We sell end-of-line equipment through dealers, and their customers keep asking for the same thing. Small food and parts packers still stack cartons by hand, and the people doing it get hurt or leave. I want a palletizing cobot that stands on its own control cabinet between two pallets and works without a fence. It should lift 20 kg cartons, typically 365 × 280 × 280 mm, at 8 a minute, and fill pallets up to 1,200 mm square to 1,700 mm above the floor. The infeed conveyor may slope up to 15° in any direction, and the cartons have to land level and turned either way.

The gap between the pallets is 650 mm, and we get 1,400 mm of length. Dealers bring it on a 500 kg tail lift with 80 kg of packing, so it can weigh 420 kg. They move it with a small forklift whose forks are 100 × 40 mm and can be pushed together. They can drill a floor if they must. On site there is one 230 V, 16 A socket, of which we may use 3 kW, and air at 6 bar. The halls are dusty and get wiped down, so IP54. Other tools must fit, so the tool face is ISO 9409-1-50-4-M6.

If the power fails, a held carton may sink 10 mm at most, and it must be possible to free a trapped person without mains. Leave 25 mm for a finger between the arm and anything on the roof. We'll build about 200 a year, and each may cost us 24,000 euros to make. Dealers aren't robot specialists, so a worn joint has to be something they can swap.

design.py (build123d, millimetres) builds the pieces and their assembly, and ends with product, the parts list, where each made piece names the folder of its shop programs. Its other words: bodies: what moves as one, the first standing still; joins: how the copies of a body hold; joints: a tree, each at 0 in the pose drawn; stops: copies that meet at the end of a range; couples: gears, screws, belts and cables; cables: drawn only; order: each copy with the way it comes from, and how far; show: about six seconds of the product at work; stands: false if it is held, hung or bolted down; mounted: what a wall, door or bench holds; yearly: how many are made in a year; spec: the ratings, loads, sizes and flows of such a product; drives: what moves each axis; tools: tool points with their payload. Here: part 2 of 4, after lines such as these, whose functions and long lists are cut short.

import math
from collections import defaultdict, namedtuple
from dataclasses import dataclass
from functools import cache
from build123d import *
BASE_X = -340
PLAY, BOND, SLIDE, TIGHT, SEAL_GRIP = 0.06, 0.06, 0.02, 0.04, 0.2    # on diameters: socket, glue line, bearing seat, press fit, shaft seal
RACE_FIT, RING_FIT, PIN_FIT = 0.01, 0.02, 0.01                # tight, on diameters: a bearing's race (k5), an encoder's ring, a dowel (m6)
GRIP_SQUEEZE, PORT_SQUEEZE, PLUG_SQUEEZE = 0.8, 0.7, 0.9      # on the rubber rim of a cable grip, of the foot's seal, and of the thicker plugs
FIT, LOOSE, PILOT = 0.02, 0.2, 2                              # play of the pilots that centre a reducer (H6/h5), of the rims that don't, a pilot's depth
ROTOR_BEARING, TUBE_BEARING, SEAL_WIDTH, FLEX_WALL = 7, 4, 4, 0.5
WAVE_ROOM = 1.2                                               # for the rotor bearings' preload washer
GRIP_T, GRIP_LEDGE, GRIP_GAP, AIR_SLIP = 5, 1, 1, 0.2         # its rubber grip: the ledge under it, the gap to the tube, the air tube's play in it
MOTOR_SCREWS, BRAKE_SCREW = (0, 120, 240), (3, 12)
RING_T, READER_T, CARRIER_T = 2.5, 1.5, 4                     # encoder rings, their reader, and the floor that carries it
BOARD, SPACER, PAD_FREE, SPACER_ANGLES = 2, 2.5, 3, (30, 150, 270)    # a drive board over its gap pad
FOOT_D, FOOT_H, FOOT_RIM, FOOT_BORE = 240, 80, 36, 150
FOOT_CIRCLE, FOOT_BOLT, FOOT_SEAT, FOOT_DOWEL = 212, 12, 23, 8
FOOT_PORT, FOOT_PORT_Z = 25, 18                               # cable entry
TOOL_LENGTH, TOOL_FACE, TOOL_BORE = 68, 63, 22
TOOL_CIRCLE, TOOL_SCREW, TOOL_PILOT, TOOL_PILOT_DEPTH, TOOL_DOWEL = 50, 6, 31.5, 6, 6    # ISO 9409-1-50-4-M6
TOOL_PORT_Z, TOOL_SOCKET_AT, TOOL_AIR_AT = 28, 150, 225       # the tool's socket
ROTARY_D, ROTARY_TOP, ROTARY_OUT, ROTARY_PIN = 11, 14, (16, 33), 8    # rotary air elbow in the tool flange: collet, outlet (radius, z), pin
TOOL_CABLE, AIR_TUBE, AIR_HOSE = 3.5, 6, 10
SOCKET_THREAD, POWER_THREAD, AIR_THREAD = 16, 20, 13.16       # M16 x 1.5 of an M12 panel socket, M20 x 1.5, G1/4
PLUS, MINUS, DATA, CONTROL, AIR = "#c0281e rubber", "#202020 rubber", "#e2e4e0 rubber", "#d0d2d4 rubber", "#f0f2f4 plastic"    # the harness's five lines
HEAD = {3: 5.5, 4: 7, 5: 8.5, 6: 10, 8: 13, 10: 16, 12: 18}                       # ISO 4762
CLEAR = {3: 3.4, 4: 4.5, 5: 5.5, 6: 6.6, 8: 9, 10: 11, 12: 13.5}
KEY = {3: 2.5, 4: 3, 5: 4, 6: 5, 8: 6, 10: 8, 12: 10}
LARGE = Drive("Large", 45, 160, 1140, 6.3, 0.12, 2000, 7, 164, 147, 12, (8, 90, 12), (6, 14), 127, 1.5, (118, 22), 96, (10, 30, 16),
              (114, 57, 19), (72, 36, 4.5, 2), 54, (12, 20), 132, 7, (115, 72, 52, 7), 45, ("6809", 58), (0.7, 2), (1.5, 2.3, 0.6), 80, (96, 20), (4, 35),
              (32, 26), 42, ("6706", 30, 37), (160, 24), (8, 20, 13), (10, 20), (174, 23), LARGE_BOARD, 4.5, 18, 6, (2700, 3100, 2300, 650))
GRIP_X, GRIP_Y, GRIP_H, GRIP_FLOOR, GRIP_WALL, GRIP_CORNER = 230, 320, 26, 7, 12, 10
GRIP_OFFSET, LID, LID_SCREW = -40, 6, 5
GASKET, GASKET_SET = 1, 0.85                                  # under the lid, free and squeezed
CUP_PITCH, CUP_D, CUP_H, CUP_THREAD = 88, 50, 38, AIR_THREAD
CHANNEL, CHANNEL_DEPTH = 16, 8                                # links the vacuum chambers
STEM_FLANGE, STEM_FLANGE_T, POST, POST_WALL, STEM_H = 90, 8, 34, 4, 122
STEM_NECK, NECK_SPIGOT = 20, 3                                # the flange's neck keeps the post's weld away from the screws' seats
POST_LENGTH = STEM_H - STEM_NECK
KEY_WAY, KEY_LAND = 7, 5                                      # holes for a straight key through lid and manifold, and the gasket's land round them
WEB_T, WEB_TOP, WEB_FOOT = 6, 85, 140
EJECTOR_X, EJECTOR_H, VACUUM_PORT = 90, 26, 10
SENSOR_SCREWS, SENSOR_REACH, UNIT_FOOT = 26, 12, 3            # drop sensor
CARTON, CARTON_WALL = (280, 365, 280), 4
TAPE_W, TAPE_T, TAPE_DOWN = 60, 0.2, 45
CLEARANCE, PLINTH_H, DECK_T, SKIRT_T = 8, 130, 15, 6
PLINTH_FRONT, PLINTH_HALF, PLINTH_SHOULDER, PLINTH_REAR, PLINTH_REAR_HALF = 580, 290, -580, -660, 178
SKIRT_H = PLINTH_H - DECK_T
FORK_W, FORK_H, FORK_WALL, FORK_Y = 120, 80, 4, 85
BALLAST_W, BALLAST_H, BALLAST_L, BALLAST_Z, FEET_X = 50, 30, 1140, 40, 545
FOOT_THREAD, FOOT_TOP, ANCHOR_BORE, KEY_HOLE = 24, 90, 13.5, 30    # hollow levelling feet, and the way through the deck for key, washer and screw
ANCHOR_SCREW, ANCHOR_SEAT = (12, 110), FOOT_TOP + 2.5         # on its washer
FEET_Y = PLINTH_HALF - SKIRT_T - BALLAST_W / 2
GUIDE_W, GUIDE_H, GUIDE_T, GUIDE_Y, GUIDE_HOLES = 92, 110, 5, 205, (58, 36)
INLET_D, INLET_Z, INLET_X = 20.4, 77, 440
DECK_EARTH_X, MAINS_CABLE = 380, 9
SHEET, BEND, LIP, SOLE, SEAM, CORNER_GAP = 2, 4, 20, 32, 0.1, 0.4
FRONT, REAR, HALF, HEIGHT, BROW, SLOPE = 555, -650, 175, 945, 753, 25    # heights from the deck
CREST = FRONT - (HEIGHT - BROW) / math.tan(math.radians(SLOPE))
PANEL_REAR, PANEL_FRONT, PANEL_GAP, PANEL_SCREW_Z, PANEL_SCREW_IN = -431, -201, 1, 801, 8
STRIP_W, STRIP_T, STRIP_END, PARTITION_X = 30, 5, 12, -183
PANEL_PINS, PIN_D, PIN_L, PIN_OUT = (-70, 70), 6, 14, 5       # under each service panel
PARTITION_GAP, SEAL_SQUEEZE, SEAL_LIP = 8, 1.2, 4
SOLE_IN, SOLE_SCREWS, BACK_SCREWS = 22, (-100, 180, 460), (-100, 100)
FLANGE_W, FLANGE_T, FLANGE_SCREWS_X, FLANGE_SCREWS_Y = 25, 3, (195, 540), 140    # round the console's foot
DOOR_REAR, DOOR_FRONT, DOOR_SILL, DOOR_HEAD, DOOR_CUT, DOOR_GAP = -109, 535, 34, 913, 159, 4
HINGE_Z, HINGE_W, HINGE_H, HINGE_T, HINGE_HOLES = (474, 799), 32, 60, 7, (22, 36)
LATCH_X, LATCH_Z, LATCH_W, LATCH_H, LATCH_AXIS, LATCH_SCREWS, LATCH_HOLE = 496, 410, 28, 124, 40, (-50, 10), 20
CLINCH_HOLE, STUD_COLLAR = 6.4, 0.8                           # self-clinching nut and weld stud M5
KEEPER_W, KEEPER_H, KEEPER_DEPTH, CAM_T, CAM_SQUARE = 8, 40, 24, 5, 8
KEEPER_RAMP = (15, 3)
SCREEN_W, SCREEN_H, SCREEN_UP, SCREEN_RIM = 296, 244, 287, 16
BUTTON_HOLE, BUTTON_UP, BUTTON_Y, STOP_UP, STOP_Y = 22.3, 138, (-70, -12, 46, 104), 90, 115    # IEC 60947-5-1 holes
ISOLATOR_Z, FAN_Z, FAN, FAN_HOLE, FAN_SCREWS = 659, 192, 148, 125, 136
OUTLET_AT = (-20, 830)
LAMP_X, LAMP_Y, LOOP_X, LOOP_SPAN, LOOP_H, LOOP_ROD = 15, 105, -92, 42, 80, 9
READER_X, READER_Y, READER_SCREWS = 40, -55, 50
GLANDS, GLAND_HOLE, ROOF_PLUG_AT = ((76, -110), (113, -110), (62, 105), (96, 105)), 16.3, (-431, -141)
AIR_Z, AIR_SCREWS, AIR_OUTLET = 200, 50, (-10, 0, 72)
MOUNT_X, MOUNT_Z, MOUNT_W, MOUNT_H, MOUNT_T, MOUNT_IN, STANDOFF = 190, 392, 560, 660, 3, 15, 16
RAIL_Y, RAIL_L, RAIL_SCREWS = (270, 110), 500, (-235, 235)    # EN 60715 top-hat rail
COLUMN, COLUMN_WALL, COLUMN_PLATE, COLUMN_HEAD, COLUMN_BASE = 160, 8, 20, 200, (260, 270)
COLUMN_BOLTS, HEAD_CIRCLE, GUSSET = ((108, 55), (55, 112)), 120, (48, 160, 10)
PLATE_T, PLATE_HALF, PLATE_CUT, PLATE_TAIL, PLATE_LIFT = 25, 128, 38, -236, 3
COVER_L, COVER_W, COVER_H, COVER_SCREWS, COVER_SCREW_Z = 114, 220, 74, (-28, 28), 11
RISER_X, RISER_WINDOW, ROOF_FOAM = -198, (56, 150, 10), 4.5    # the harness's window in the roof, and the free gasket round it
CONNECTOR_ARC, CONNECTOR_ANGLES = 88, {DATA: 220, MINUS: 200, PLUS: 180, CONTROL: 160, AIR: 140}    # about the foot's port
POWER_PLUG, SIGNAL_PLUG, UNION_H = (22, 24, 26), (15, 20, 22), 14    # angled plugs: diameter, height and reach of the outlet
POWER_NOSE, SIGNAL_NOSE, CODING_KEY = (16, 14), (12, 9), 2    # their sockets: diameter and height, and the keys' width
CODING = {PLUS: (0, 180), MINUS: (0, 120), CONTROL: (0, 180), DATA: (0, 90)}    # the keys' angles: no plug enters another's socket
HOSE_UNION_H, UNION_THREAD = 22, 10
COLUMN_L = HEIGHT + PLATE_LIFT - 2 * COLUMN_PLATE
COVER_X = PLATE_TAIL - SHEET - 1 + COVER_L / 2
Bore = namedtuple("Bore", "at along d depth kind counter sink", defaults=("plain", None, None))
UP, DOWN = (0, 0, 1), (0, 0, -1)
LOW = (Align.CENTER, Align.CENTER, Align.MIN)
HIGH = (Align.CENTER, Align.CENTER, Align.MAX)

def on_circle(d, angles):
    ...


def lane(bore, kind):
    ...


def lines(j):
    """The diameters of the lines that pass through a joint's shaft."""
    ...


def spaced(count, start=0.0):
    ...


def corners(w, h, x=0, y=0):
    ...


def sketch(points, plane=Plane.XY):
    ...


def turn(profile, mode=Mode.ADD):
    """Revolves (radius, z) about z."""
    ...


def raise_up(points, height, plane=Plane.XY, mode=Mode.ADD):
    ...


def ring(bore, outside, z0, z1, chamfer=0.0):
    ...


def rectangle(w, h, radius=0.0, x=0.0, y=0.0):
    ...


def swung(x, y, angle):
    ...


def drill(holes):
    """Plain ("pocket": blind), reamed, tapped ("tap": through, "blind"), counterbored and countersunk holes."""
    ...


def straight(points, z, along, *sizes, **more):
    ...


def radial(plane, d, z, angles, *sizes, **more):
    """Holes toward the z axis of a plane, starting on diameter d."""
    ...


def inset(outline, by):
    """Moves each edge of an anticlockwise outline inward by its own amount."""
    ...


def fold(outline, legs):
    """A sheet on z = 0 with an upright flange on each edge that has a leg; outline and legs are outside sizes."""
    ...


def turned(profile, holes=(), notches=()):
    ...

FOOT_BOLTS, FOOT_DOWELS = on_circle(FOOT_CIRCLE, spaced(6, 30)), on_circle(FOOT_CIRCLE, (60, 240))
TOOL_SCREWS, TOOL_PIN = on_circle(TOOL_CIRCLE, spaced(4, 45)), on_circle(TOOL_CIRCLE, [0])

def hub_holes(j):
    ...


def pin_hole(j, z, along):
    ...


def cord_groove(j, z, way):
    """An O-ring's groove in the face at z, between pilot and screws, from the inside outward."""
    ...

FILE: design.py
def output_ring(j, outer):
    """One ring of a crossed roller bearing with its pilots and fixing holes; the rollers are the ridge between the two."""
    middle, ridge, race = (1 + j.z_boss) / 2, j.race[1] / 5, j.race[0] / 2 + (0.05 if outer else -0.05)
    track = [(race, middle + ridge), (race + ridge, middle), (race, middle - ridge), (race, 1)]
    if outer:
        d, rim, pilot = j.ring_screw[0], (j.gear - PLAY) / 2, j.pilot / 2
        return turned([(rim, 1, -0.6), (rim, j.z_boss, -0.6), *cord_groove(j, j.z_boss, -1)[::-1], (pilot, j.z_boss, -0.3),
                       (pilot, j.z_boss - PILOT), (race, j.z_boss - PILOT), *track],
                      straight(j.ring_screws, 1, UP, CLEAR[d], j.race[1], counter=(HEAD[d] + 0.8, j.ring_screw[2])) + pin_hole(j, j.z_boss, DOWN))
    bore, pilot = j.tube_bearing[1] / 2, j.boss[0] / 2
    return turned([(pilot, 1, -0.3), (pilot, 1 + PILOT), (bore, 1 + PILOT), (bore, j.z_cup), (pilot, j.z_cup), (pilot, j.z_boss, -0.3), (race, j.z_boss), *track], hub_holes(j))


def circular_spline(j):
    rim, pilot, teeth = (j.gear - PLAY) / 2, j.pilot / 2, j.cup[0] / 2 + 0.1
    return turned([(pilot, j.z_spline, -0.3), *cord_groove(j, j.z_spline, 1), (rim, j.z_spline, -0.5), (rim, j.z_casing, -0.5), *cord_groove(j, j.z_casing, -1)[::-1],
                   (pilot, j.z_casing, -0.3), (pilot, j.z_end), (teeth, j.z_end), (teeth, j.z_wave), (pilot, j.z_wave)],
                  straight(j.ring_screws, j.z_spline, UP, CLEAR[j.ring_screw[0]], j.z_casing - j.z_spline) + pin_hole(j, j.z_spline, UP) + pin_hole(j, j.z_casing, DOWN))


def flexspline(j):
    boss, bore, cup, floor = (j.boss[0] - FIT) / 2, j.boss[1] / 2, j.cup[0] / 2, j.z_cup + j.boss[2]
    return turned([(bore, j.z_cup), (boss, j.z_cup, -0.3), (boss, floor - FLEX_WALL), (cup, floor - FLEX_WALL, 2), (cup, j.z_end), (cup - FLEX_WALL, j.z_end),
                   (cup - FLEX_WALL, floor, 2 - FLEX_WALL), (bore, floor)], straight(j.boss_screws, j.z_cup, UP, CLEAR[j.boss_screw[0]], j.boss[2]))


def wave_generator(j):
    """Its hub holds the seal that runs on the cable tube; the casing's nose lies in its recess."""
    cam, hub, bore, seal, stop = j.cup[0] / 2 - FLEX_WALL - 0.1, j.shaft / 2 + 5, j.hub / 2, j.tube_seal / 2, j.tube[0] / 2 + 0.5
    return turned([(seal, j.z_inner_seal - 0.5, -0.4), (hub, j.z_inner_seal - 0.5), (hub, j.z_wave), (cam, j.z_wave, -0.4), (cam, j.z_end, -0.4), (hub + 2, j.z_end),
                   (hub + 2, j.z_nose - 1), (bore, j.z_nose - 1), (bore, j.z_shaft - 0.2), (stop, j.z_shaft - 0.2), (stop, j.z_shaft - 1), (seal, j.z_shaft - 1)])


def stator(j):
    outside, bore, iron, turns = j.stator
    a, b = j.z_iron, j.z_iron + iron
    return turned([(bore / 2, a), (bore / 2 + 1, a), (bore / 2 + 1, a - turns, 2), (outside / 2 - 3, a - turns, 2), (outside / 2 - 3, a), (outside / 2, a, -0.5),
                   (outside / 2, b), (outside / 2 - 0.5, b), (outside / 2 - 0.5, b + turns, 1), (bore / 2 + 1, b + turns, 2), (bore / 2 + 1, b), (bore / 2, b)])


def rotor(j):
    return turned(ring(j.shaft + 3 + BOND, j.stator[1] - 1, j.z_iron, j.z_iron + j.stator[2], 0.5))


def bearing_ring(bore, outside, width, outer):
    """One ring of a ball bearing; the balls are the ridge between the two."""
    section, middle = (outside - bore) / 2, width / 2
    race, edge, ball = bore / 2 + section / 3 + 0.05 * outer, (outside if outer else bore) / 2, width / 4
    return turned([(edge, 0, -0.3), (edge, width, -0.3), (race, width), (race, middle + ball), (race + section / 3, middle), (race, middle - ball), (race, 0)])


def rotor_bearing(j, outer): return bearing_ring(j.shaft, j.bearing[1], ROTOR_BEARING, outer)
def tube_bearing(j, outer): return bearing_ring(*j.tube_bearing[1:], TUBE_BEARING, outer)


def lip_seal(shaft, outside):
    lip, rim = shaft / 2, (outside + SEAL_GRIP) / 2
    return turned([(lip + 0.8, 0), (lip + 1.6, 0), (lip + 1.6, 2.5), (rim - 1, 2.5), (rim - 1, 0), (rim, 0), (rim, SEAL_WIDTH), (lip + 0.8, SEAL_WIDTH), (lip, 1)])


def wave_spring(j):
    """Drawn at its free height."""
    strip, free = j.wave
    crest, low, high = (j.bearing[1] - 3.4) / 4, (WAVE_ROOM - free) / 2, (WAVE_ROOM + free) / 2 - strip
    under = [(k * crest + side * 2, low if k % 2 else high) for k in range(-2, 3) for side in (-1, 1)]
    with BuildPart() as part:
        raise_up(under + [(x, z + strip) for x, z in under[::-1]], 2 * j.bearing[1], Plane.XZ.offset(-j.bearing[1]))
        turn(ring(j.bearing[1] - 6, j.bearing[1] - 0.8, -1, 3), Mode.INTERSECT)
    return part.part


def brake_body(j):
    bore, outside, slot, d = j.shaft / 2 + 3.2, j.brake[0] / 2, j.brake[0] / 2 - 6, BRAKE_SCREW[0]
    return turned([(bore, j.z_brake), (outside, j.z_brake), (outside, j.z_back, -0.5), (bore + 2, j.z_back), (bore + 2, j.z_back - 5.5), (bore, j.z_back - 5.5),
                   (bore, j.z_brake + 5.2), (slot, j.z_brake + 5.2), (slot, j.z_brake + 1.8), (bore, j.z_brake + 1.8)],
                  straight(j.brake_screws, j.z_back, DOWN, CLEAR[d], j.brake[1], counter=(HEAD[d] + 0.5, j.z_back - j.z_brake_screw)))


def brake_disc(j):
    bore, hub, disc, end = j.hub / 2, j.shaft / 2 + 2.5, j.brake[0] / 2 - 6.6, j.z_back - 5.5
    return turned([(bore, j.z_brake, -0.4), (hub, j.z_brake), (hub, j.z_brake + 2), (disc, j.z_brake + 2), (disc, j.z_brake + 5), (hub, j.z_brake + 5), (hub, end), (bore, end)])


def motor_encoder_ring(j):
    bore, hub, inside, outside, face = (j.hub - 1 + TIGHT - RING_FIT) / 2, j.shaft / 2 + 4.5, j.shaft / 2 + 3, j.shaft / 2 + 11, j.z_rings + RING_T
    return turned([(bore, j.z_wheel - 4.5, -0.3), (hub, j.z_wheel - 4.5), (hub, j.z_rings), (outside, j.z_rings), (outside, face), (inside, face),
                   (inside, j.z_wheel - 0.5), (bore, j.z_wheel - 0.5)])


def output_encoder_ring(j):
    return turned(ring(j.tube_bearing[1] + RACE_FIT - RING_FIT, j.shaft + 4, j.z_rings, j.z_rings + RING_T, 0.2))


def encoder_reader(j):
    return turned(ring(j.tube_bearing[1] + 2, j.reader, j.z_reader, j.z_reader + READER_T))


def heat_pad(b):
    """Drawn at its free height."""
    with BuildPart() as part:
        Box(*b.pad[1:], PAD_FREE, align=LOW)
    return part.part


def grommet(hole, length, bore, sizes, collar=2, squeeze=PLUG_SQUEEZE):
    """A rubber plug, drawn free, with a slit hole for each line, which it seals and grips."""
    rim = hole / 2 + squeeze
    head = [(rim, 0), (rim + collar, 0), (rim + collar, 1.5, 1), (0, 1.5)] if collar else [(rim, 0), (0, 0)]
    return turned([(0, -length), (rim, -length, -squeeze - 0.3), *head], [Bore((*lane(bore, kind), -length), UP, d, length + 2) for kind, d in sizes.items()])


def cable_grip(j): return grommet(j.grip, GRIP_T, j.bundle, lines(j) | {AIR: AIR_TUBE + AIR_SLIP}, 0, GRIP_SQUEEZE)
def make_foot_grommet(): return grommet(FOOT_PORT, 10, FOOT_PORT - 3, lines(LARGE), squeeze=PORT_SQUEEZE)
def make_flange_plug(): return grommet(TOOL_BORE, 6, 0, {AIR: ROTARY_PIN - 2 * PLUG_SQUEEZE}, 0)
def make_deck_plug(): return grommet(KEY_HOLE, 6, 0, {}, 0)


def make_rotary_elbow():
    """In the tool flange's coordinates. The collet on the axis turns freely in the body."""
    (reach, z), r, end = ROTARY_OUT, ROTARY_D / 2, TOOL_LENGTH - TOOL_PILOT_DEPTH - 1
    outlet = Plane((0, 0, z), z_dir=(*swung(1, 0, TOOL_AIR_AT), 0))
    with BuildPart() as part:
        turn([(0, ROTARY_TOP), (r, ROTARY_TOP, -0.5), (r, z + r + 2, -1), (ROTARY_PIN / 2, z + r + 2), (ROTARY_PIN / 2, end, -0.5), (0, end)])
        with Locations(outlet):
            Cylinder(r - 0.5, reach, align=LOW)
        drill([Bore((0, 0, ROTARY_TOP), UP, 4, z - ROTARY_TOP + 3, counter=(AIR_TUBE, 8)),
               Bore(tuple(outlet.from_local_coords((0, 0, reach))), tuple(-outlet.z_dir), 3.5, reach, counter=(AIR_TUBE, 8))])
    return part.part


@cache
def screw(standard, d, length):
    r, key = d / 2, KEY[d] if standard == "ISO4762" else KEY[d] * 0.8
    if standard == "ISO4762":
        head, top = [(r, 0), (HEAD[d] / 2, 0), (HEAD[d] / 2, d, -0.1 * d), (0, d)], d
    elif standard == "ISO10642":
        head, top = [(r, -0.62 * d), (1.12 * d, 0), (0, 0)], 0
    else:
        rim, top = {3: 5.7, 4: 7.6, 5: 9.5, 6: 10.5, 8: 14}[d] / 2, 0.55 * d
        head = [(r, 0), (rim, 0), (rim, 0.15 * top), (0.8 * rim, 0.65 * top), (0.45 * rim, top), (0, top)]
    with BuildPart() as part:
        turn([(0, -length), (r, -length, -min(0.12 * d, 0.6)), *head])
        raise_up(on_circle(key / math.cos(math.pi / 6), spaced(6)), 0.45 * d, Plane.XY.offset(top - 0.45 * d), Mode.SUBTRACT)
    return part.part


def nut(d, flats, height):
    with BuildPart() as part:
        raise_up(on_circle(flats / math.cos(math.pi / 6), spaced(6)), height)
        Cylinder(d / 2, height, align=LOW, mode=Mode.SUBTRACT)
    return part.part


def make_clinch_nut():
    return turned([(2.5, -0.9), (CLINCH_HOLE / 2, -0.9), (CLINCH_HOLE / 2, 0), (4.35, 0), (4.35, 2), (2.5, 2)])


def dowel(d, length):
    return turned([(0, 0), (d / 2, 0, -d / 10), (d / 2, length, -d / 10), (0, length)])


def socket_dowel(j):
    d, length = j.plug_pin[0] + PIN_FIT, j.plug_pin[1]
    return turned([(0, -length), (d / 2, -length, -d / 10), (d / 2, 0, -0.3), (0.3 * d, 0), (0.3 * d, -length / 2), (0, -length / 2)])


# ================================================================ gripper
CUPS = [(x * CUP_PITCH, y * CUP_PITCH) for x in (-1, 0, 1) for y in (-1.5, -0.5, 0.5, 1.5)]
RIBS = (-(GRIP_Y - GRIP_WALL) / 2, -CUP_PITCH, 0, CUP_PITCH, (GRIP_Y - GRIP_WALL) / 2)
KEY_WAYS = [(x - GRIP_OFFSET, y) for x, y in TOOL_SCREWS]     # in line with the screws of the tool flange
LAND_X, LAND_Y = min(x for x, _ in KEY_WAYS) - KEY_WAY / 2 - KEY_LAND, max(y for _, y in KEY_WAYS) + KEY_WAY / 2 + KEY_LAND


def pocket(x0, x1, y0, y1):
    return x1 - x0, abs(y1 - y0), GRIP_CORNER, (x0 + x1) / 2, (y0 + y1) / 2


# Four chambers; the middle two are each made of two pockets, which leave the land for the key's holes standing.
INSIDE_X, RIB = GRIP_X / 2 - GRIP_WALL, GRIP_WALL / 2
CHAMBERS = [pocket(-INSIDE_X, x, k * y0, k * y1) for k in (-1, 1)
            for x, y0, y1 in ((INSIDE_X, CUP_PITCH + RIB, RIBS[-1] - RIB), (INSIDE_X, LAND_Y, CUP_PITCH - RIB), (LAND_X, RIB, CUP_PITCH - RIB))]
LID_SCREWS = [(x * (GRIP_X - GRIP_WALL) / 2, y) for x in (-1, 1) for y in RIBS[1:4]] + [(x * CUP_PITCH, y) for x in (-1, 1) for y in RIBS[::4]]
EJECTOR_AT, SENSOR_AT = (EJECTOR_X, CUP_PITCH / 2), ((GRIP_X - GRIP_WALL) / 2, -CUP_PITCH / 2)
# Their screws go through lid and gasket into ribs and wall, so that none opens into the vacuum.
UNIT_HOLES = [(x, y + k * span / 2) for (x, y), span in ((EJECTOR_AT, CUP_PITCH), (SENSOR_AT, SENSOR_SCREWS)) for k in (-1, 1)]


def plate(outline, thickness, windows=(), holes=()):
    with BuildPart() as part:
        raise_up(outline, thickness)
        for window in windows:
            raise_up(window, thickness, mode=Mode.SUBTRACT)
        drill(holes)
    return part.part


def manifold_holes():
    return (straight(CUPS, GRIP_FLOOR, DOWN, CUP_THREAD, GRIP_FLOOR, "tap") + straight(LID_SCREWS, GRIP_H, DOWN, LID_SCREW, 13, "blind")
            + straight(UNIT_HOLES, GRIP_H, DOWN, 4, 9, "blind") + straight(KEY_WAYS, GRIP_H, DOWN, KEY_WAY, GRIP_H))


def make_manifold():
    with BuildPart() as part:
        raise_up(rectangle(GRIP_X, GRIP_Y, GRIP_CORNER / 2), GRIP_H)
        for chamber in CHAMBERS:
            raise_up(rectangle(*chamber), GRIP_H, Plane.XY.offset(GRIP_FLOOR), Mode.SUBTRACT)
        raise_up(rectangle(CHANNEL, 2 * CUP_PITCH + 2 * GRIP_WALL), GRIP_H, Plane.XY.offset(GRIP_H - CHANNEL_DEPTH), Mode.SUBTRACT)
        drill(manifold_holes())
    return part.part


def make_manifold_gasket():
    return plate(rectangle(GRIP_X, GRIP_Y, GRIP_CORNER / 2), GASKET, [rectangle(*c) for c in CHAMBERS],
                 straight(LID_SCREWS, 0, UP, 5.2, GASKET) + straight(UNIT_HOLES, 0, UP, 4.2, GASKET) + straight(KEY_WAYS, 0, UP, KEY_WAY, GASKET))


def lid_holes():
    return straight(LID_SCREWS, LID, DOWN, CLEAR[LID_SCREW], LID) + straight(UNIT_HOLES, LID, DOWN, CLEAR[4], LID) + straight(KEY_WAYS, LID, DOWN, KEY_WAY, LID)


def make_manifold_lid():
    return plate(rectangle(GRIP_X, GRIP_Y, GRIP_CORNER / 2), LID, holes=lid_holes() + straight([EJECTOR_AT], 0, UP, VACUUM_PORT, LID))


def stem_flange_profile():
    """Its neck is bevelled for the butt weld, and backs it with a spigot in the post."""
    pilot, top, spigot, end = (TOOL_PILOT - 0.04) / 2, STEM_FLANGE_T, POST / 2 - POST_WALL - 0.2, -STEM_NECK - NECK_SPIGOT
    return [(TOOL_BORE / 2, end), (spigot, end, -0.5), (spigot, -STEM_NECK), (POST / 2, -STEM_NECK, -2.5), (POST / 2, 0), (STEM_FLANGE / 2, 0, -0.5),
            (STEM_FLANGE / 2, top, -0.5), (pilot, top), (pilot, top + 4, -0.5), (TOOL_BORE / 2, top + 4, -1)]


def stem_flange_holes():
    return straight(TOOL_SCREWS, 0, UP, CLEAR[TOOL_SCREW], STEM_FLANGE_T) + straight(TOOL_PIN, 0, UP, TOOL_DOWEL + 0.1, STEM_FLANGE_T)


def make_stem_flange(): return turned(stem_flange_profile(), stem_flange_holes())
def make_stem_post(): return turned(ring(POST - 2 * POST_WALL, POST, 0, POST_LENGTH))


def make_stem_web():
    return plate([(-POST / 2, 0), (-POST / 2, STEM_H, -1), (-WEB_TOP, STEM_H, 3), (-WEB_TOP - 8, 0.75 * STEM_H, 20), (-WEB_FOOT + 10, 0.4 * STEM_H, 20), (-WEB_FOOT, 0)],
                 WEB_T, [[(-105, 36, 4), (-72, 36, 4), (-56, 62, 4), (-89, 62, 4)]])


def make_suction_cup():
    r = CUP_D / 2
    with BuildPart() as part:
        turn([(3, 6), (CUP_THREAD / 2, 6), (CUP_THREAD / 2, 0), (12, 0), (12, -4), (r - 7, -9, 1), (r - 11, -14), (r - 4, -20, 1), (r - 9, -26), (r, -CUP_H + 1), (r, -CUP_H),
              (r - 3, -CUP_H), (r - 12, -26), (r - 8, -20), (r - 14, -14), (3, -8)])
    return part.part


def make_ejector():
    with BuildPart() as part:
        raise_up(rectangle(24, CUP_PITCH + 12, 3), UNIT_FOOT)
        raise_up(rectangle(24, CUP_PITCH - 14, 2), EJECTOR_H)
        with Locations((0, 24, EJECTOR_H)):
            Cylinder(9, 12, align=LOW)                                   # silencer
        with Locations((0, 0, EJECTOR_H)):
            Box(18, 24, 10, align=LOW)                                   # valves and vacuum switch
        drill(straight([(0, y * CUP_PITCH / 2) for y in (-1, 1)], 0, UP, CLEAR[4], UNIT_FOOT) + straight([(0, 0)], 0, UP, VACUUM_PORT, 20))
    return part.part


def make_drop_sensor():
    with BuildPart() as part:
        raise_up(rectangle(GRIP_WALL, SENSOR_SCREWS + 12, 3), UNIT_FOOT)
        raise_up(rectangle(SENSOR_REACH + GRIP_WALL, 16, 2, SENSOR_REACH / 2), 12)
        with Locations((SENSOR_REACH, 0, 0)):
            Cylinder(2, LID + GASKET_SET + GRIP_H + CUP_H - 1, align=HIGH)   # feeler rod
        drill(straight([(0, y * SENSOR_SCREWS / 2) for y in (-1, 1)], 0, UP, CLEAR[4], UNIT_FOOT))
    return part.part


def make_carton():
    """Tape runs over the flaps' seams, above and below, and some way on over both ends."""
    with BuildPart() as part:
        Box(*CARTON)
        fillet(part.edges(), CARTON_WALL)
        with BuildSketch(Plane.YZ) as tape:
            RectangleRounded(CARTON[1] + 2 * TAPE_T, CARTON[2] + 2 * TAPE_T, CARTON_WALL + TAPE_T)
            Rectangle(2 * CARTON[1], CARTON[2] - 2 * TAPE_DOWN, mode=Mode.SUBTRACT)
        extrude(tape.sketch, TAPE_W / 2, both=True)
        Box(*(size - 2 * CARTON_WALL for size in CARTON), mode=Mode.SUBTRACT)
    return part.part


# ================================================================ plinth and column
COLUMN_HOLES = [p for x, y in COLUMN_BOLTS for p in corners(2 * x, 2 * y)]
SOLE_HOLES = [(x, y * (HALF - SOLE_IN)) for x in SOLE_SCREWS for y in (-1, 1)] + [(REAR + SOLE_IN, y) for y in BACK_SCREWS]
PANEL_W, PANEL_X = PANEL_FRONT - PANEL_REAR - 2 * PANEL_GAP, (PANEL_FRONT + PANEL_REAR) / 2
DECK_PINS = [(PANEL_X + x, y * (HALF - SOLE_IN)) for x in PANEL_PINS for y in (-1, 1)]
FLANGE_HOLES = [(x, k * (HALF + FLANGE_W / 2)) for x in FLANGE_SCREWS_X for k in (-1, 1)] + [(FRONT + FLANGE_W / 2, k * FLANGE_SCREWS_Y) for k in (-1, 1)]
FEET = corners(2 * FEET_X, 2 * FEET_Y)
GUIDE_SCREWS = corners(*GUIDE_HOLES, 0, GUIDE_H / 2 + 2)
HEAD_BOLTS = on_circle(HEAD_CIRCLE, spaced(6, 30))
CORNER_RUN = (PLINTH_SHOULDER - PLINTH_REAR, PLINTH_HALF - PLINTH_REAR_HALF)
FORK_L = PLINTH_FRONT - PLINTH_REAR - 2 * SKIRT_T

def deck_holes():
    return (straight([(BASE_X + x, y) for x, y in COLUMN_HOLES], DECK_T, DOWN, 12, DECK_T, "tap") + straight(SOLE_HOLES + FLANGE_HOLES, DECK_T, DOWN, 6, DECK_T, "tap")
            + straight([(DECK_EARTH_X, 0)], DECK_T, DOWN, 5, DECK_T, "tap") + straight([(INLET_X, 0)], DECK_T, DOWN, POWER_THREAD, DECK_T, "tap")
            + straight(DECK_PINS, DECK_T, DOWN, PIN_D, DECK_T, "ream"))


def make_deck():
    side = [(PLINTH_REAR, PLINTH_REAR_HALF), (PLINTH_SHOULDER, PLINTH_HALF), (PLINTH_FRONT, PLINTH_HALF)]
    return plate([(x, -y) for x, y in side] + side[::-1], DECK_T, holes=deck_holes() + straight(FEET, DECK_T, DOWN, KEY_HOLE, DECK_T))


def skirt(length, windows=(), holes=()):
    return plate(rectangle(length, SKIRT_H, 0, 0, SKIRT_H / 2), SKIRT_T, windows, holes)


def front_skirt_holes():
    return straight([(side * GUIDE_Y + x, y) for side in (-1, 1) for x, y in GUIDE_SCREWS], SKIRT_T, DOWN, 6, SKIRT_T, "tap")


def make_side_skirt(): return skirt(PLINTH_FRONT - SKIRT_T - PLINTH_SHOULDER)
def make_corner_skirt(): return skirt(math.hypot(*CORNER_RUN) - 2 * SKIRT_T)
def make_front_skirt(): return skirt(2 * PLINTH_HALF, holes=front_skirt_holes() + straight([(0, INLET_Z - CLEARANCE)], 0, UP, INLET_D, SKIRT_T))


def make_rear_skirt():  # fork openings
    return skirt(2 * PLINTH_REAR_HALF, [rectangle(FORK_W - 2 * FORK_WALL, FORK_H - 2 * FORK_WALL - 4, 5, y, SKIRT_H - FORK_H / 2 - 2) for y in (-FORK_Y, FORK_Y)])


def box_tube(w, h, wall, length):
    return plate(rectangle(w, h, 2 * wall), length, [rectangle(w - 2 * wall, h - 2 * wall, wall)])


def make_fork_tube(): return box_tube(FORK_W, FORK_H, FORK_WALL, FORK_L)
def make_column(): return box_tube(COLUMN, COLUMN, COLUMN_WALL, COLUMN_L)


def ballast_holes():
    return straight([(-FEET_X, 0), (FEET_X, 0)], BALLAST_H, DOWN, FOOT_THREAD, BALLAST_H, "tap")


def make_ballast_bar(): return plate(rectangle(BALLAST_L, BALLAST_W), BALLAST_H, holes=ballast_holes())


def make_guide_plate():
    return plate(rectangle(GUIDE_W, GUIDE_H, 2, 0, GUIDE_H / 2), GUIDE_T, holes=straight(GUIDE_SCREWS, 0, UP, CLEAR[6], GUIDE_T))


def make_levelling_foot():
    bore, stem = ANCHOR_BORE / 2, FOOT_THREAD / 2
    with BuildPart() as part:
        turn([(bore, 0), (30, 0), (30, 5), (stem + 4, 10), (stem, 10), (stem, FOOT_TOP, -1), (bore, FOOT_TOP)])
        raise_up(on_circle(14 / math.cos(math.pi / 6), spaced(6)), 12, Plane.XY.offset(FOOT_TOP - 12), Mode.SUBTRACT)
    return part.part


def make_floor_anchor():  # down to the floor's face; its tip and sleeve lie in the concrete
    with BuildPart() as part:
        add(screw("ISO4762", *ANCHOR_SCREW))
        split(bisect_by=Plane.XY.offset(-ANCHOR_SEAT))
    return part.part


def make_column_base():
    return plate(rectangle(*COLUMN_BASE, 10), COLUMN_PLATE, holes=column_base_holes() + straight([(0, 0)], 0, UP, 60, COLUMN_PLATE))


def column_base_holes():
    return straight(COLUMN_HOLES, COLUMN_PLATE, DOWN, CLEAR[12], COLUMN_PLATE)


def column_head_holes():
    return straight(HEAD_BOLTS, COLUMN_PLATE, DOWN, 12, COLUMN_PLATE, "tap")


def make_column_head(): return plate(rectangle(COLUMN_HEAD, COLUMN_HEAD, 10), COLUMN_PLATE, holes=column_head_holes())
def make_gusset(): return plate([(0, 0), (GUSSET[0], 0), (GUSSET[0], 12), (12, GUSSET[1]), (0, GUSSET[1])], GUSSET[2])


TAIL_HALF = COVER_W / 2 - SHEET - 0.25
CONNECTOR_THREADS = {PLUS: POWER_THREAD, MINUS: POWER_THREAD, DATA: SOCKET_THREAD, CONTROL: SOCKET_THREAD, AIR: AIR_THREAD}
CONNECTORS = {kind: (x - FOOT_D / 2, y) for kind, (x, y) in zip(CONNECTOR_ANGLES, on_circle(2 * CONNECTOR_ARC, CONNECTOR_ANGLES.values()))}


def arm_plate_holes():
    return (straight(FOOT_BOLTS, PLATE_T, DOWN, FOOT_BOLT, PLATE_T, "tap") + straight(FOOT_DOWELS, PLATE_T, DOWN, FOOT_DOWEL, PLATE_T, "ream")
            + straight(HEAD_BOLTS, PLATE_T, DOWN, CLEAR[12], PLATE_T) + [Bore((*at, PLATE_T), DOWN, CONNECTOR_THREADS[kind], PLATE_T, "tap") for kind, at in CONNECTORS.items()]
            + [Bore((COVER_X + x, y * TAIL_HALF, COVER_SCREW_Z + 3), (0, -y, 0), 5, 11, "blind") for x in COVER_SCREWS for y in (-1, 1)])


def arm_plate_outline():
    step = COVER_X + COVER_L / 2 + 4
    side = [(PLATE_TAIL, TAIL_HALF, 2), (step, TAIL_HALF), (step + 18, PLATE_HALF, 5), (PLATE_HALF - PLATE_CUT, PLATE_HALF, 5), (PLATE_HALF, PLATE_HALF - PLATE_CUT, 5)]
    return [(x, -y, *r) for x, y, *r in side] + side[::-1]


def roof_windows(x=0.0):
    """For the column's head, and for the harness under its connectors."""
    return [rectangle(COLUMN_HEAD + 6, COLUMN_HEAD + 6, 10, x), rectangle(*RISER_WINDOW, x + RISER_X)]


def make_arm_plate(): return plate(arm_plate_outline(), PLATE_T, holes=arm_plate_holes())
def make_roof_gasket(): return plate(arm_plate_outline(), ROOF_FOAM, roof_windows())  # drawn free


def make_connector_cover():
    """Lies on its top; the short front flange stands on the arm plate and is notched for the harness."""
    front = COVER_H - PLATE_T + 2
    with BuildPart() as part:
        fold([p[:2] for p in rectangle(COVER_L, COVER_W)], (COVER_H, front, COVER_H, COVER_H))
        drill([Bore((x, y * COVER_W / 2, COVER_H - COVER_SCREW_Z), (0, -y, 0), CLEAR[5], SHEET) for x in COVER_SCREWS for y in (-1, 1)])
        raise_up([(-16, front), (-16, 18, 8), (16, 18, 8), (16, front)], SHEET, Plane.YZ.offset(COVER_L / 2 - SHEET), Mode.SUBTRACT)
    return part.part


def coding_keys(nose, height, angles, mode):
    for angle in angles:
        with Locations(Location((*swung(nose / 2, 0, angle), height), angle)):
            Box(CODING_KEY, CODING_KEY, height - 3.5, align=HIGH, mode=mode)


def panel_socket(thread, flats, nose, height, keys=(), holes=()):
    """Screwed into a wall, on its own seal."""
    with BuildPart() as part:
        turn([(0, -UNION_THREAD), (thread / 2, -UNION_THREAD, -0.5), (thread / 2, 0), (nose / 2, 0), (nose / 2, height, -0.5), (0, height)])
        raise_up(on_circle(flats / math.cos(math.pi / 6), spaced(6)), 3)
        coding_keys(nose, height, keys, Mode.SUBTRACT)
        drill(holes)
    return part.part


def angled_plug(socket, keys, d, height, reach):
    with BuildPart() as part:
        turn([(0, socket[1]), (socket[0] / 2, socket[1]), (socket[0] / 2, 3.5), (d / 2, 3.5), (d / 2, height + d / 2, 3), (0, height + d / 2)])
        with Locations(Plane((0, 0, height), z_dir=(1, 0, 0))):
            Cylinder(0.35 * d, reach, align=LOW)
        coding_keys(*socket, keys, Mode.ADD)
    return part.part


def push_in(tube, height, both_ends=False):
    """A G1/4 fitting, bored through, with a collet for that tube."""
    mouths = [Bore((0, 0, height), DOWN, tube - 2, height + UNION_THREAD, counter=(tube, height - 4))] + [Bore((0, 0, -UNION_THREAD), UP, tube, UNION_THREAD)] * both_ends
    return panel_socket(AIR_THREAD, 17, tube + 6, height, holes=mouths)


def make_arm_connector(): return panel_socket(POWER_THREAD, 24, *POWER_NOSE, CODING[PLUS])
def make_arm_plug(): return angled_plug(POWER_NOSE, CODING[PLUS], *POWER_PLUG)
def make_return_connector(): return panel_socket(POWER_THREAD, 24, *POWER_NOSE, CODING[MINUS])
def make_return_plug(): return angled_plug(POWER_NOSE, CODING[MINUS], *POWER_PLUG)
def make_signal_socket(): return panel_socket(SOCKET_THREAD, 18, *SIGNAL_NOSE, CODING[CONTROL])
def make_signal_plug(): return angled_plug(SIGNAL_NOSE, CODING[CONTROL], *SIGNAL_PLUG)
def make_data_socket(): return panel_socket(SOCKET_THREAD, 18, *SIGNAL_NOSE, CODING[DATA])
def make_data_plug(): return angled_plug(SIGNAL_NOSE, CODING[DATA], *SIGNAL_PLUG)
def make_air_union(): return push_in(AIR_TUBE, UNION_H, both_ends=True)
def make_tube_union(): return push_in(AIR_TUBE, UNION_H)
def make_hose_union(): return push_in(AIR_HOSE, HOSE_UNION_H)


# ================================================================ cabinet
def console_outline():
    return [(PANEL_FRONT, 0), (FRONT, 0), (FRONT, BROW), (CREST, HEIGHT), (PANEL_FRONT, HEIGHT)]


def door_outline(by=0.0):
    eave = DOOR_HEAD - (DOOR_FRONT - DOOR_CUT) * math.tan(math.radians(SLOPE))
    return inset([(DOOR_REAR, DOOR_SILL), (DOOR_FRONT, DOOR_SILL), (DOOR_FRONT, eave), (DOOR_CUT, DOOR_HEAD), (DOOR_REAR, DOOR_HEAD)], [by] * 5)


def bay_outline():
    return [(0, -HEIGHT / 2), (PANEL_REAR - REAR, -HEIGHT / 2), (PANEL_REAR - REAR, HEIGHT / 2), (0, HEIGHT / 2)]


NEAR_LEGS, FAR_LEGS, BAY_LEGS, DOOR_LEGS = (LIP, LIP, LIP, SOLE, 0), (SOLE, LIP, LIP, LIP, 0), (LIP, 0, LIP, LIP), (LIP,) * 5
CORNER_SEALS = {90: "Square corner seal", 90 - SLOPE: "Brow corner seal", SLOPE: "Crest corner seal"}


def flipped(points):
    """A side's outline as it is seen from inside the cabinet."""
    return [(-x, y, *r) for x, y, *r in points[::-1]]


HINGE_X = DOOR_REAR + DOOR_GAP / 2
MOUNT_HOLES = corners(MOUNT_W - 2 * MOUNT_IN, MOUNT_H - 2 * MOUNT_IN)


def hinge_holes(side):
    return [(HINGE_X + side * HINGE_HOLES[0], z + k * HINGE_HOLES[1] / 2) for z in HINGE_Z for k in (-1, 1)]


def sole_holes(way):
    return [Bore((way * x, 0, SOLE_IN), (0, 1, 0), 8, SHEET) for x in SOLE_SCREWS]


def make_door_side():
    with BuildPart() as part:
        fold(flipped(console_outline()), NEAR_LEGS)
        raise_up(flipped(door_outline()), SHEET, mode=Mode.SUBTRACT)
        drill(straight(flipped(hinge_holes(-1)), 0, UP, CLINCH_HOLE, SHEET) + sole_holes(-1))
    return part.part


def make_far_side():
    with BuildPart() as part:
        fold(console_outline(), FAR_LEGS)
        raise_up(rectangle(FAN_HOLE, FAN_HOLE, 1, *OUTLET_AT), SHEET, mode=Mode.SUBTRACT)
        drill(straight(corners(FAN_SCREWS, FAN_SCREWS, *OUTLET_AT), 0, UP, CLEAR[4], SHEET) + sole_holes(1)
              + straight([(MOUNT_X + x, MOUNT_Z + y) for x, y in MOUNT_HOLES], 0, UP, 7.1, SHEET))
    return part.part


def make_bay_side():
    with BuildPart() as part:
        fold(bay_outline(), BAY_LEGS)
    return part.part


PANEL_SCREWS = [(x * (PANEL_W / 2 - PANEL_SCREW_IN), PANEL_SCREW_Z) for x in (-1, 1)]
HOOD_W = 2 * (HALF - LIP - SEAM)


def make_service_panel():
    with BuildPart() as part:
        fold([(-PANEL_W / 2, 0.5), (PANEL_W / 2, 0.5), (PANEL_W / 2, HEIGHT), (-PANEL_W / 2, HEIGHT)], (SOLE, 0, LIP - 1, 0))
        drill(straight(PANEL_SCREWS, 0, UP, CLEAR[5], SHEET) + [Bore((x, 0.5, SOLE_IN), (0, 1, 0), PIN_D + 1, SHEET) for x in PANEL_PINS])
    return part.part


def strip_holes():
    return straight([(PANEL_GAP + PANEL_SCREW_IN, PANEL_SCREW_Z)], STRIP_T, DOWN, 5, STRIP_T, "tap")


def make_panel_strip():
    return plate(rectangle(STRIP_W, HEIGHT - 2 * STRIP_END, 2, 1, HEIGHT / 2), STRIP_T, holes=strip_holes())


# The hood's three faces, with z outward and x across the cabinet, but along it on the roof
FRONT_FACE = Plane((FRONT, 0, 0), x_dir=(0, 1, 0), z_dir=(1, 0, 0))
SLOPE_FACE = Plane((FRONT, 0, BROW), x_dir=(0, 1, 0), z_dir=(math.sin(math.radians(SLOPE)), 0, math.cos(math.radians(SLOPE))))
ROOF_FACE = Plane.XY.offset(HEIGHT)
SCREEN_SCREWS = corners(SCREEN_W - SCREEN_RIM, SCREEN_H - 60)
BUTTONS, LAMPS = [(y, BUTTON_UP) for y in BUTTON_Y], [(LAMP_X, -LAMP_Y), (LAMP_X, LAMP_Y)]
LOOP_HOLES, READER_HOLES = [(k * LOOP_SPAN / 2, 0) for k in (-1, 1)], [(k * READER_SCREWS / 2, 0) for k in (-1, 1)]


def make_hood():
    line = [(FRONT, 0), (FRONT, BROW), (CREST, HEIGHT), (REAR, HEIGHT), (REAR, HEIGHT - LIP)]
    inner = inset(line, (SHEET, SHEET, SHEET, SHEET, 0))[1:4]
    section = [line[0], *[(*p, BEND + SHEET) for p in line[1:4]], line[4], (REAR + SHEET, HEIGHT - LIP), *[(*p, BEND) for p in inner[::-1]], (FRONT - SHEET, 0)]
    with BuildPart() as part:
        raise_up(section, HOOD_W, Plane.XZ.offset(-HOOD_W / 2))
        for face, windows, holes in (
            (FRONT_FACE, [rectangle(FAN_HOLE, FAN_HOLE, 1, 0, FAN_Z)], [(CLEAR[4], corners(FAN_SCREWS, FAN_SCREWS, 0, FAN_Z)), (BUTTON_HOLE, [(0, ISOLATOR_Z)])]),
            (SLOPE_FACE, [rectangle(SCREEN_W - 2 * SCREEN_RIM, SCREEN_H - 2 * SCREEN_RIM, 2, 0, SCREEN_UP)],
             [(CLEAR[4], [(x, y + SCREEN_UP) for x, y in SCREEN_SCREWS]), (BUTTON_HOLE, BUTTONS + [(STOP_Y, STOP_UP)])]),
            (ROOF_FACE, roof_windows(BASE_X),
             [(BUTTON_HOLE, LAMPS), (GLAND_HOLE, [*GLANDS, ROOF_PLUG_AT]), (8, [(READER_X, READER_Y)]),
              (CLEAR[5], [(LOOP_X + x, y) for x, y in LOOP_HOLES] + [(READER_X + x, READER_Y + y) for x, y in READER_HOLES])]),
        ):
            for window in windows:
                raise_up(window, SHEET, face.offset(-SHEET), Mode.SUBTRACT)
            drill([Bore(tuple(face.from_local_coords(p)), tuple(-face.z_dir), d, SHEET) for d, points in holes for p in points])
    return part.part


AIR_HOLES = [(k * AIR_SCREWS / 2, AIR_Z + 30) for k in (-1, 1)]


def make_back_sheet():
    with BuildPart() as part:
        fold([(-HOOD_W / 2, 0), (HOOD_W / 2, 0), (HOOD_W / 2, HEIGHT - LIP - SEAM), (-HOOD_W / 2, HEIGHT - LIP - SEAM)], (SOLE, 0, 0, 0))
        drill([Bore((y, 0, SOLE_IN), (0, 1, 0), 8, SHEET) for y in BACK_SCREWS] + straight(AIR_HOLES, 0, UP, CLEAR[5], SHEET) + straight([(0, AIR_Z)], 0, UP, 28, SHEET))
    return part.part


WAY_AT, WAY_D = (125, 480), 36                                # the harness passes the partition here, with the air unit's lead in the air's lane
WAY_LINES = {PLUS: 7, MINUS: 7, DATA: 5, CONTROL: 5, AIR: 4}
SHELL_STUDS = ((-40, 620), (-100, 620))                       # for the earth wire and the door's strap


def make_partition():
    with BuildPart() as part:
        fold([p[:2] for p in rectangle(2 * (HALF - SHEET), HEIGHT - 2 * PARTITION_GAP, y=HEIGHT / 2)], (0, LIP, 0, LIP))
        drill(straight([WAY_AT], 0, UP, WAY_D, SHEET) + straight(SHELL_STUDS, 0, UP, 5, SHEET))
    return part.part


def make_base_flange():
    """Round the console's foot; its inner edge lies under the sides' bends."""
    side = [(FRONT, HALF - 0.7), (DOOR_REAR, HALF - 0.7), (DOOR_REAR, HALF + FLANGE_W, 3), (FRONT + FLANGE_W, HALF + FLANGE_W, 3)]
    return plate([(x, -y, *r) for x, y, *r in side] + side[::-1], FLANGE_T, holes=straight(FLANGE_HOLES, 0, UP, CLEAR[6], FLANGE_T))


def make_seam_sealant():  # closes the switchgear's room against the column's bay
    side = [(HALF - SOLE, 0), (HALF - SOLE, SHEET), (HALF - SHEET, SHEET, BEND), (HALF - SHEET, HEIGHT - SHEET, BEND)]
    return plate(side + flipped(side), 3, [rectangle(2 * (HALF - 12), HEIGHT - 4 * PARTITION_GAP, 3, y=HEIGHT / 2)])


def corner_seal(angle):
    """Sealant that fills the relief and the slit where two flanges meet at that angle. The origin is the flat's corner, and the first flange lies along -x."""
    outer, end = BEND + SHEET, BEND * math.tan(math.radians(angle) / 2) - CORNER_GAP
    with BuildPart() as part:
        bend = sketch([(0, 0), (outer, 0, outer), (outer, outer), (BEND, outer), (BEND, SHEET, BEND), (0, SHEET)], Plane((0, 0, 0), x_dir=(0, -1, 0), z_dir=(-1, 0, 0)))
        revolve(bend, Axis.Z, angle)
        raise_up([(end, -BEND), (end, -outer), (outer * math.tan(math.radians(angle) / 2), -outer, SHEET), swung(-end, -outer, angle), swung(-end, -BEND, angle)],
                 LIP - outer, Plane.XY.offset(outer))
    return part.part


def make_door():
    with BuildPart() as part:
        fold(flipped(door_outline(DOOR_GAP)), DOOR_LEGS)
        drill(straight(flipped(hinge_holes(1)), 0, UP, CLINCH_HOLE, SHEET) + straight([(-LATCH_X, LATCH_Z + y) for y in LATCH_SCREWS], 0, UP, CLEAR[4], SHEET)
              + straight([(-LATCH_X, LATCH_Z + LATCH_AXIS)], 0, UP, LATCH_HOLE, SHEET))
    return part.part


def make_door_seal():
    """Drawn free; the door's flange presses into its lip."""
    with BuildPart() as part:
        raise_up(flipped(door_outline(-3)), LIP + SEAL_LIP - SHEET, Plane.XY.offset(SHEET))
        raise_up(flipped(door_outline(1.5)), LIP - SEAL_SQUEEZE - SHEET, Plane.XY.offset(SHEET), Mode.SUBTRACT)
        raise_up(flipped(door_outline(9)), LIP + SEAL_LIP, mode=Mode.SUBTRACT)
    return part.part


def make_keeper():  # the cam climbs its ramp and draws the door into the seal
    run, rise = KEEPER_RAMP
    side = [(KEEPER_H / 2, 0), (KEEPER_H / 2, KEEPER_DEPTH - rise), (KEEPER_H / 2 - run, KEEPER_DEPTH)]
    return plate(side + flipped(side), KEEPER_W)


def make_latch_cam():
    reach = DOOR_FRONT + 4 + KEEPER_W - LATCH_X
    return plate([(-14, -14, 12), (reach, -10, 6), (reach, 10, 6), (-14, 14, 12)], CAM_T, [rectangle(CAM_SQUARE + 0.2, CAM_SQUARE + 0.2)])


def hinge_leaf(side):
    """z outward from the cabinet, y along the pin; the fixed leaf has the pin and the outer knuckles."""
    with BuildPart() as part:
        raise_up(rectangle(HINGE_W - HINGE_T - 0.3, HINGE_H, 2, side * (HINGE_W + HINGE_T + 0.3) / 2), HINGE_T)
        for y, length in ([(0, 29.8)] if side > 0 else [(-22.5, 15), (22.5, 15)]):
            with Locations((0, y, HINGE_T)):
                Cylinder(HINGE_T - 0.2, length, rotation=(90, 0, 0))
            with Locations((side * HINGE_T, y, 0.5)):
                Box(HINGE_T + 2, length, HINGE_T - 0.5, align=LOW)
        with Locations((0, 0, HINGE_T)):
            Cylinder(2.55 if side > 0 else 2.5, HINGE_H, rotation=(90, 0, 0), mode=Mode.SUBTRACT if side > 0 else Mode.ADD)
        drill(straight([(side * HINGE_HOLES[0], k * HINGE_HOLES[1] / 2) for k in (-1, 1)], HINGE_T, DOWN, CLEAR[5], HINGE_T, sink=11.2))
    return part.part


LATCH_T, LATCH_LOCK, CAM_Z = 7, -46, -SHEET - KEEPER_DEPTH


def latch_holes():
    return straight([(0, y) for y in LATCH_SCREWS], 0, UP, 4, 5.5, "tap")


def make_latch_body():
    with BuildPart() as part:
        raise_up(rectangle(LATCH_W, LATCH_H, 10), LATCH_T)
        with Locations((0, LATCH_AXIS, 0)):
            Cylinder(LATCH_HOLE / 2 - 0.3, -CAM_Z - 0.2, align=HIGH)
            Cylinder(6.05, 100, mode=Mode.SUBTRACT)
        with Locations((0, LATCH_LOCK, LATCH_T)):                        # lock barrel and its keyway
            Cylinder(8, 5, align=LOW)
            with Locations((0, 0, 2)):
                Box(2, 9, 3, align=LOW, mode=Mode.SUBTRACT)
        drill(latch_holes())
    return part.part


def make_latch_handle():
    with BuildPart() as part:
        raise_up(rectangle(18, 86, 8, 0, -31), 6.5, Plane.XY.offset(LATCH_T + 0.1))
        turn([(0, CAM_Z), (6, CAM_Z), (6, LATCH_T + 1), (0, LATCH_T + 1)])
        raise_up(rectangle(CAM_SQUARE, CAM_SQUARE), CAM_T - 0.3, Plane.XY.offset(CAM_Z - CAM_T + 0.3))
        drill([Bore((0, 0, CAM_Z - CAM_T), UP, 5, 13)])
    return part.part


# ================================================================ controls and fittings, bought; the panel's face is z = 0
def screen_holes():
    return straight(SCREEN_SCREWS, 0, UP, 4, 5, "tap")


def make_touch_panel():
    with BuildPart() as part:
        raise_up(rectangle(SCREEN_W, SCREEN_H, 6), 6)
        raise_up(rectangle(246, 185), 1, Plane.XY.offset(5.5), Mode.SUBTRACT)
        Box(SCREEN_W - 2 * SCREEN_RIM - 3, SCREEN_H - 2 * SCREEN_RIM - 3, 45, align=HIGH)
        drill(screen_holes())
    return part.part


def grille_holes():
    return straight(corners(FAN_SCREWS, FAN_SCREWS), 0, UP, 4, 7, "tap")


def grille(depth):
    with BuildPart() as part:
        raise_up(rectangle(FAN, FAN, 4), 8)
        chamfer(part.faces().sort_by(Axis.Z)[-1].edges(), 1.5)
        with BuildSketch(Plane.XY.offset(8)) as seam:                    # round the louvred cover
            RectangleRounded(FAN - 18, FAN - 18, 2)
            RectangleRounded(FAN - 20, FAN - 20, 1, mode=Mode.SUBTRACT)
        extrude(seam.sketch, -1, mode=Mode.SUBTRACT)
        Box(FAN_HOLE - 2, FAN_HOLE - 2, depth, align=HIGH)
        with Locations((0, 0, -10)):
            Cylinder(58, depth, align=HIGH, mode=Mode.SUBTRACT)
        with Locations((0, 0, 2)), GridLocations(0, 9.5, 1, 13):
            Box(116, 5, 26, mode=Mode.SUBTRACT)
        if depth > 40:                                                   # fan motor on its struts
            with Locations((0, 0, -depth)):
                Cylinder(26, 34, align=LOW)
                with PolarLocations(0, 2, 45, 180):
                    Box(124, 6, 4, align=LOW)
        drill(grille_holes())
    return part.part


def make_filter_fan(): return grille(62)
def make_outlet_filter(): return grille(20)


def panel_device(head):
    """A 22 mm device: its head, its threaded neck and its contact block."""
    return turned([(0, -42), (9, -42), (9, -14), (11, -14), (11, 0), *head])


def make_push_button(): return panel_device([(15, 0), (15, 2, -1), (11, 2), (11, 4, 1), (0, 4)])
def make_stop_button(): return panel_device([(15, 0), (15, 10), (11, 12), (11, 20), (20, 22), (20, 30, 4), (0, 34)])
def make_lamp_base(): return panel_device([(24, 0), (24, 19), (0, 19)])
def make_lamp_dome(): return turned([(0, 19), (24, 19), (22.5, 43, 21), (0, 43)])


def make_isolator_plate():
    return turned([(3.05, -14), (11, -14), (11, 0), (34, 0), (34, 24, 2), (3.05, 24)], radial(Plane.XY, 68, 14, (40, 140, 270), 8, 9))     # for padlocks


def make_isolator_knob():
    with BuildPart() as part:
        turn([(0, -14), (3, -14), (3, 24.1), (33, 24.1), (33, 38, 3), (28, 38), (28, 31), (0, 31)])
        raise_up(rectangle(58, 13, 3), 12, Plane.XY.offset(30))
        drill(straight(on_circle(44, (50, 130, 270)), 24, UP, 8, 8))     # for padlocks
    return part.part


def make_isolator_switch():
    with BuildPart() as part:
        Box(54, 62, 60, align=HIGH)
        drill([Bore((0, 0, 0), DOWN, 22, 13)])
    return part.part


def gland(thread, bore):
    r = thread / 2
    with BuildPart() as part:
        turn([(bore / 2, -8), (r, -8), (r, 0), (r - 0.4, 0), (r - 0.4, 6), (r + 2.6, 6), (r + 2.6, 25, 4), (bore / 2, 25)])
        raise_up(on_circle((thread + 3) / math.cos(math.pi / 6), spaced(6)), 3.5)
        Cylinder(bore / 2, 10, mode=Mode.SUBTRACT)
    return part.part


def make_gland(): return gland(SOCKET_THREAD, 8)
def make_mains_gland(): return gland(POWER_THREAD, MAINS_CABLE)
def make_harness_grommet(): return grommet(WAY_D, 6, WAY_D - 3, WAY_LINES)
def make_roof_plug(): return turned([(0, -5), (GLAND_HOLE / 2 + PORT_SQUEEZE, -5, -1), (GLAND_HOLE / 2 + PORT_SQUEEZE, 0), (11, 0), (11, 9, 3), (0, 9)])
def make_mains_inlet(): return turned([(0, -30), (9, -30), (9, -16), (10, -16), (10, 0), (12, 0), (12, 1.5), (7, 1.5), (7, -10), (0, -10)])


def make_loop_handle():
    half, top = LOOP_SPAN / 2, LOOP_H - LOOP_ROD / 2
    with BuildPart() as part:
        with BuildLine(Plane.XZ) as path:
            FilletPolyline((-half, 0), (-half, top), (half, top), (half, 0), radius=14)
        with BuildSketch(Plane((-half, 0, 0))):
            Circle(LOOP_ROD / 2)
        sweep(path=path.line)
        drill(straight(LOOP_HOLES, 0, UP, 5, 10))
    return part.part


READER_NOSE = ((80, 80), (52, 105))                           # the window's lower and upper edge


def make_label_reader():
    with BuildPart() as part:
        raise_up([(-42, 0), (42, 0), (44, 26, 10), (72, 58, 3), *READER_NOSE, (0, 88, 20), (-42, 76, 15)], 46, Plane.XZ.offset(-23))
        drill(straight(READER_HOLES, 0, UP, 5, 10))
    return part.part


def make_reader_window(): return plate(rectangle(32, 38, 3), 1.5)


def make_air_unit():
    with BuildPart() as part:
        raise_up(rectangle(70, 90, 3, 0, 5), 60)
        with Locations((0, -40, 32)):
            Cylinder(22, 80, rotation=(90, 0, 0), align=LOW)             # filter bowl
        with Locations((0, 50, 32)):
            Cylinder(17, 40, rotation=(-90, 0, 0), align=LOW)            # regulator knob
        Cylinder(13.5, 10, align=HIGH)                                   # G1/2 inlet
        with Locations((*AIR_OUTLET[:2], 60)):
            Cylinder(AIR_HOSE / 2 + 4, AIR_OUTLET[2] - 60, align=LOW)    # push-in outlet
        drill([Bore(AIR_OUTLET, DOWN, AIR_HOSE, 12)])
        drill(straight([(x, y - AIR_Z) for x, y in AIR_HOLES], 0, UP, 5, 10) + [Bore((0, 0, -10), UP, 20.96, 14)])
    return part.part


# Switchgear on the mounting plate, all: place, width, height, depth
Unit = namedtuple("Unit", "x y w h depth grams bought")
BOXES = {
    "Drive supply": Unit(-100, -205, 278, 178, 64, 4000, "power supply 230 V to 48 V 62 A 3000 W, with its own two fans; shuts off on overload"),
    "Controller": Unit(165, -195, 170, 200, 70, 2200, "robot controller 24 V 40 W, EtherCAT master"),
    "Shunt": Unit(-130, -30, 220, 70, 50, 900, "brake chopper 52 V with 300 W resistor"),
    "Mains filter": Unit(170, -30, 110, 60, 45, 450, "mains filter 250 V 16 A"),
}
CLIPPED = {
    "Mains terminals": Unit(190, RAIL_Y[0], 40, 60, 48, 90, "terminal blocks L, N and PE, 4 mm2"),
    "Breaker": Unit(140, RAIL_Y[0], 36, 85, 72, 230, "circuit breaker 2 pole C16 A"),
    "Logic supply": Unit(70, RAIL_Y[0], 63, 125, 113, 900, "power supply 230 V to 24 V 10 A 240 W, with electronic fuses"),
    "Safety relay": Unit(-10, RAIL_Y[0], 45, 99, 114, 350, "two-channel safety relay 24 V, PL d, for stop button and guard, with monitored reset, two instant and four delayed contacts"),
    "Control terminals": Unit(-54, RAIL_Y[0], 34, 70, 55, 90, "terminal blocks 48 V for the arm's control cable, with 2 A fuses"),
    "Input output unit": Unit(-130, RAIL_Y[0], 110, 100, 68, 350, "EtherCAT coupler 24 V with 16 inputs, 16 outputs and an IO-Link port"),
    "First contactor": Unit(45, RAIL_Y[1], 55, 110, 100, 850, "DC contactor 80 A with mirror contact, coil 24 V"),
    "Second contactor": Unit(-20, RAIL_Y[1], 55, 110, 100, 850, "DC contactor 80 A with mirror contact, coil 24 V"),
    "Bus breaker": Unit(-100, RAIL_Y[1], 70, 90, 80, 300, "electronic circuit breaker 48 V 60 A with soft start"),
    "Bus terminals": Unit(-185, RAIL_Y[1], 50, 70, 55, 160, "terminal blocks 48 V 76 A"),
}


def ears(unit):
    return [(k * (unit.w / 2 + 7), 0) for k in (-1, 1)]


def poles(unit):
    return min(int(unit.w // 11), 6)


def terminals(unit):
    """A row of terminal mouths along the upper and the lower edge of the front."""
    with Locations((0, unit.h / 2 - 10, unit.depth), (0, 10 - unit.h / 2, unit.depth)), GridLocations(10, 0, poles(unit), 1):
        Box(7, 7, 3, mode=Mode.SUBTRACT)


def boxed_unit(name):
    unit = BOXES[name]
    with BuildPart() as part:
        raise_up(rectangle(unit.w, unit.h, 2), unit.depth)
        raise_up(rectangle(unit.w + 28, unit.h / 2, 2), 2)
        terminals(unit)
        drill(straight(ears(unit), 0, UP, CLEAR[5], 2))
    return part.part


def clipped_unit(name):
    unit = CLIPPED[name]
    with BuildPart() as part:
        raise_up(rectangle(unit.w, unit.h, 2), unit.depth - 4, Plane.XY.offset(4))
        catch = [(18, 4), (17, 6), (17, 6.5), (17.55, 6.5), (17.55, 24), (16.5, 24), (16.5, 7.5)]        # snaps behind the rail's flange
        for outline in (catch + flipped(catch), rectangle(1.5, 20, 0, 19.8, 14), rectangle(1.5, 20, 0, -19.8, 14)):
            raise_up(outline, unit.w, Plane.YZ.offset(-unit.w / 2), Mode.SUBTRACT)
        terminals(unit)
    return part.part


def make_rail():
    half = [(13.5, 0), (13.5, 6.5), (17.5, 6.5), (17.5, 7.5), (12.5, 7.5), (12.5, 1)]
    with BuildPart() as part:
        raise_up(half + flipped(half), RAIL_L, Plane.YZ.offset(-RAIL_L / 2))
        drill(straight([(x, 0) for x in RAIL_SCREWS], 0, UP, 5.3, 1))
    return part.part


UNIT_SCREWS = [(unit.x + x, unit.y) for unit in BOXES.values() for x, _ in ears(unit)]
RAIL_HOLES, EARTH_AT = [(x, y) for y in RAIL_Y for x in RAIL_SCREWS], (240, 190)


def make_earth_stud(): return turned([(0, 0), (2.5, 0), (2.5, 16), (0, 16)])
def make_weld_stud(): return turned([(0, 0), (3.25, 0), (3.25, STUD_COLLAR), (2.5, STUD_COLLAR), (2.5, 12, -0.5), (0, 12)])
def make_lock_washer(): return turned(ring(5.3, 10, 0, 0.6))


def make_earth_lug():
    with BuildPart() as part:
        turn(ring(5.3, 10, 0, 1))
        raise_up(rectangle(5, 8, 0, 0, 8), 1)
        with Locations((0, 15, 2.4)):
            Cylinder(2.6, 8, rotation=(90, 0, 0))
        split(bisect_by=Plane.XY)
    return part.part
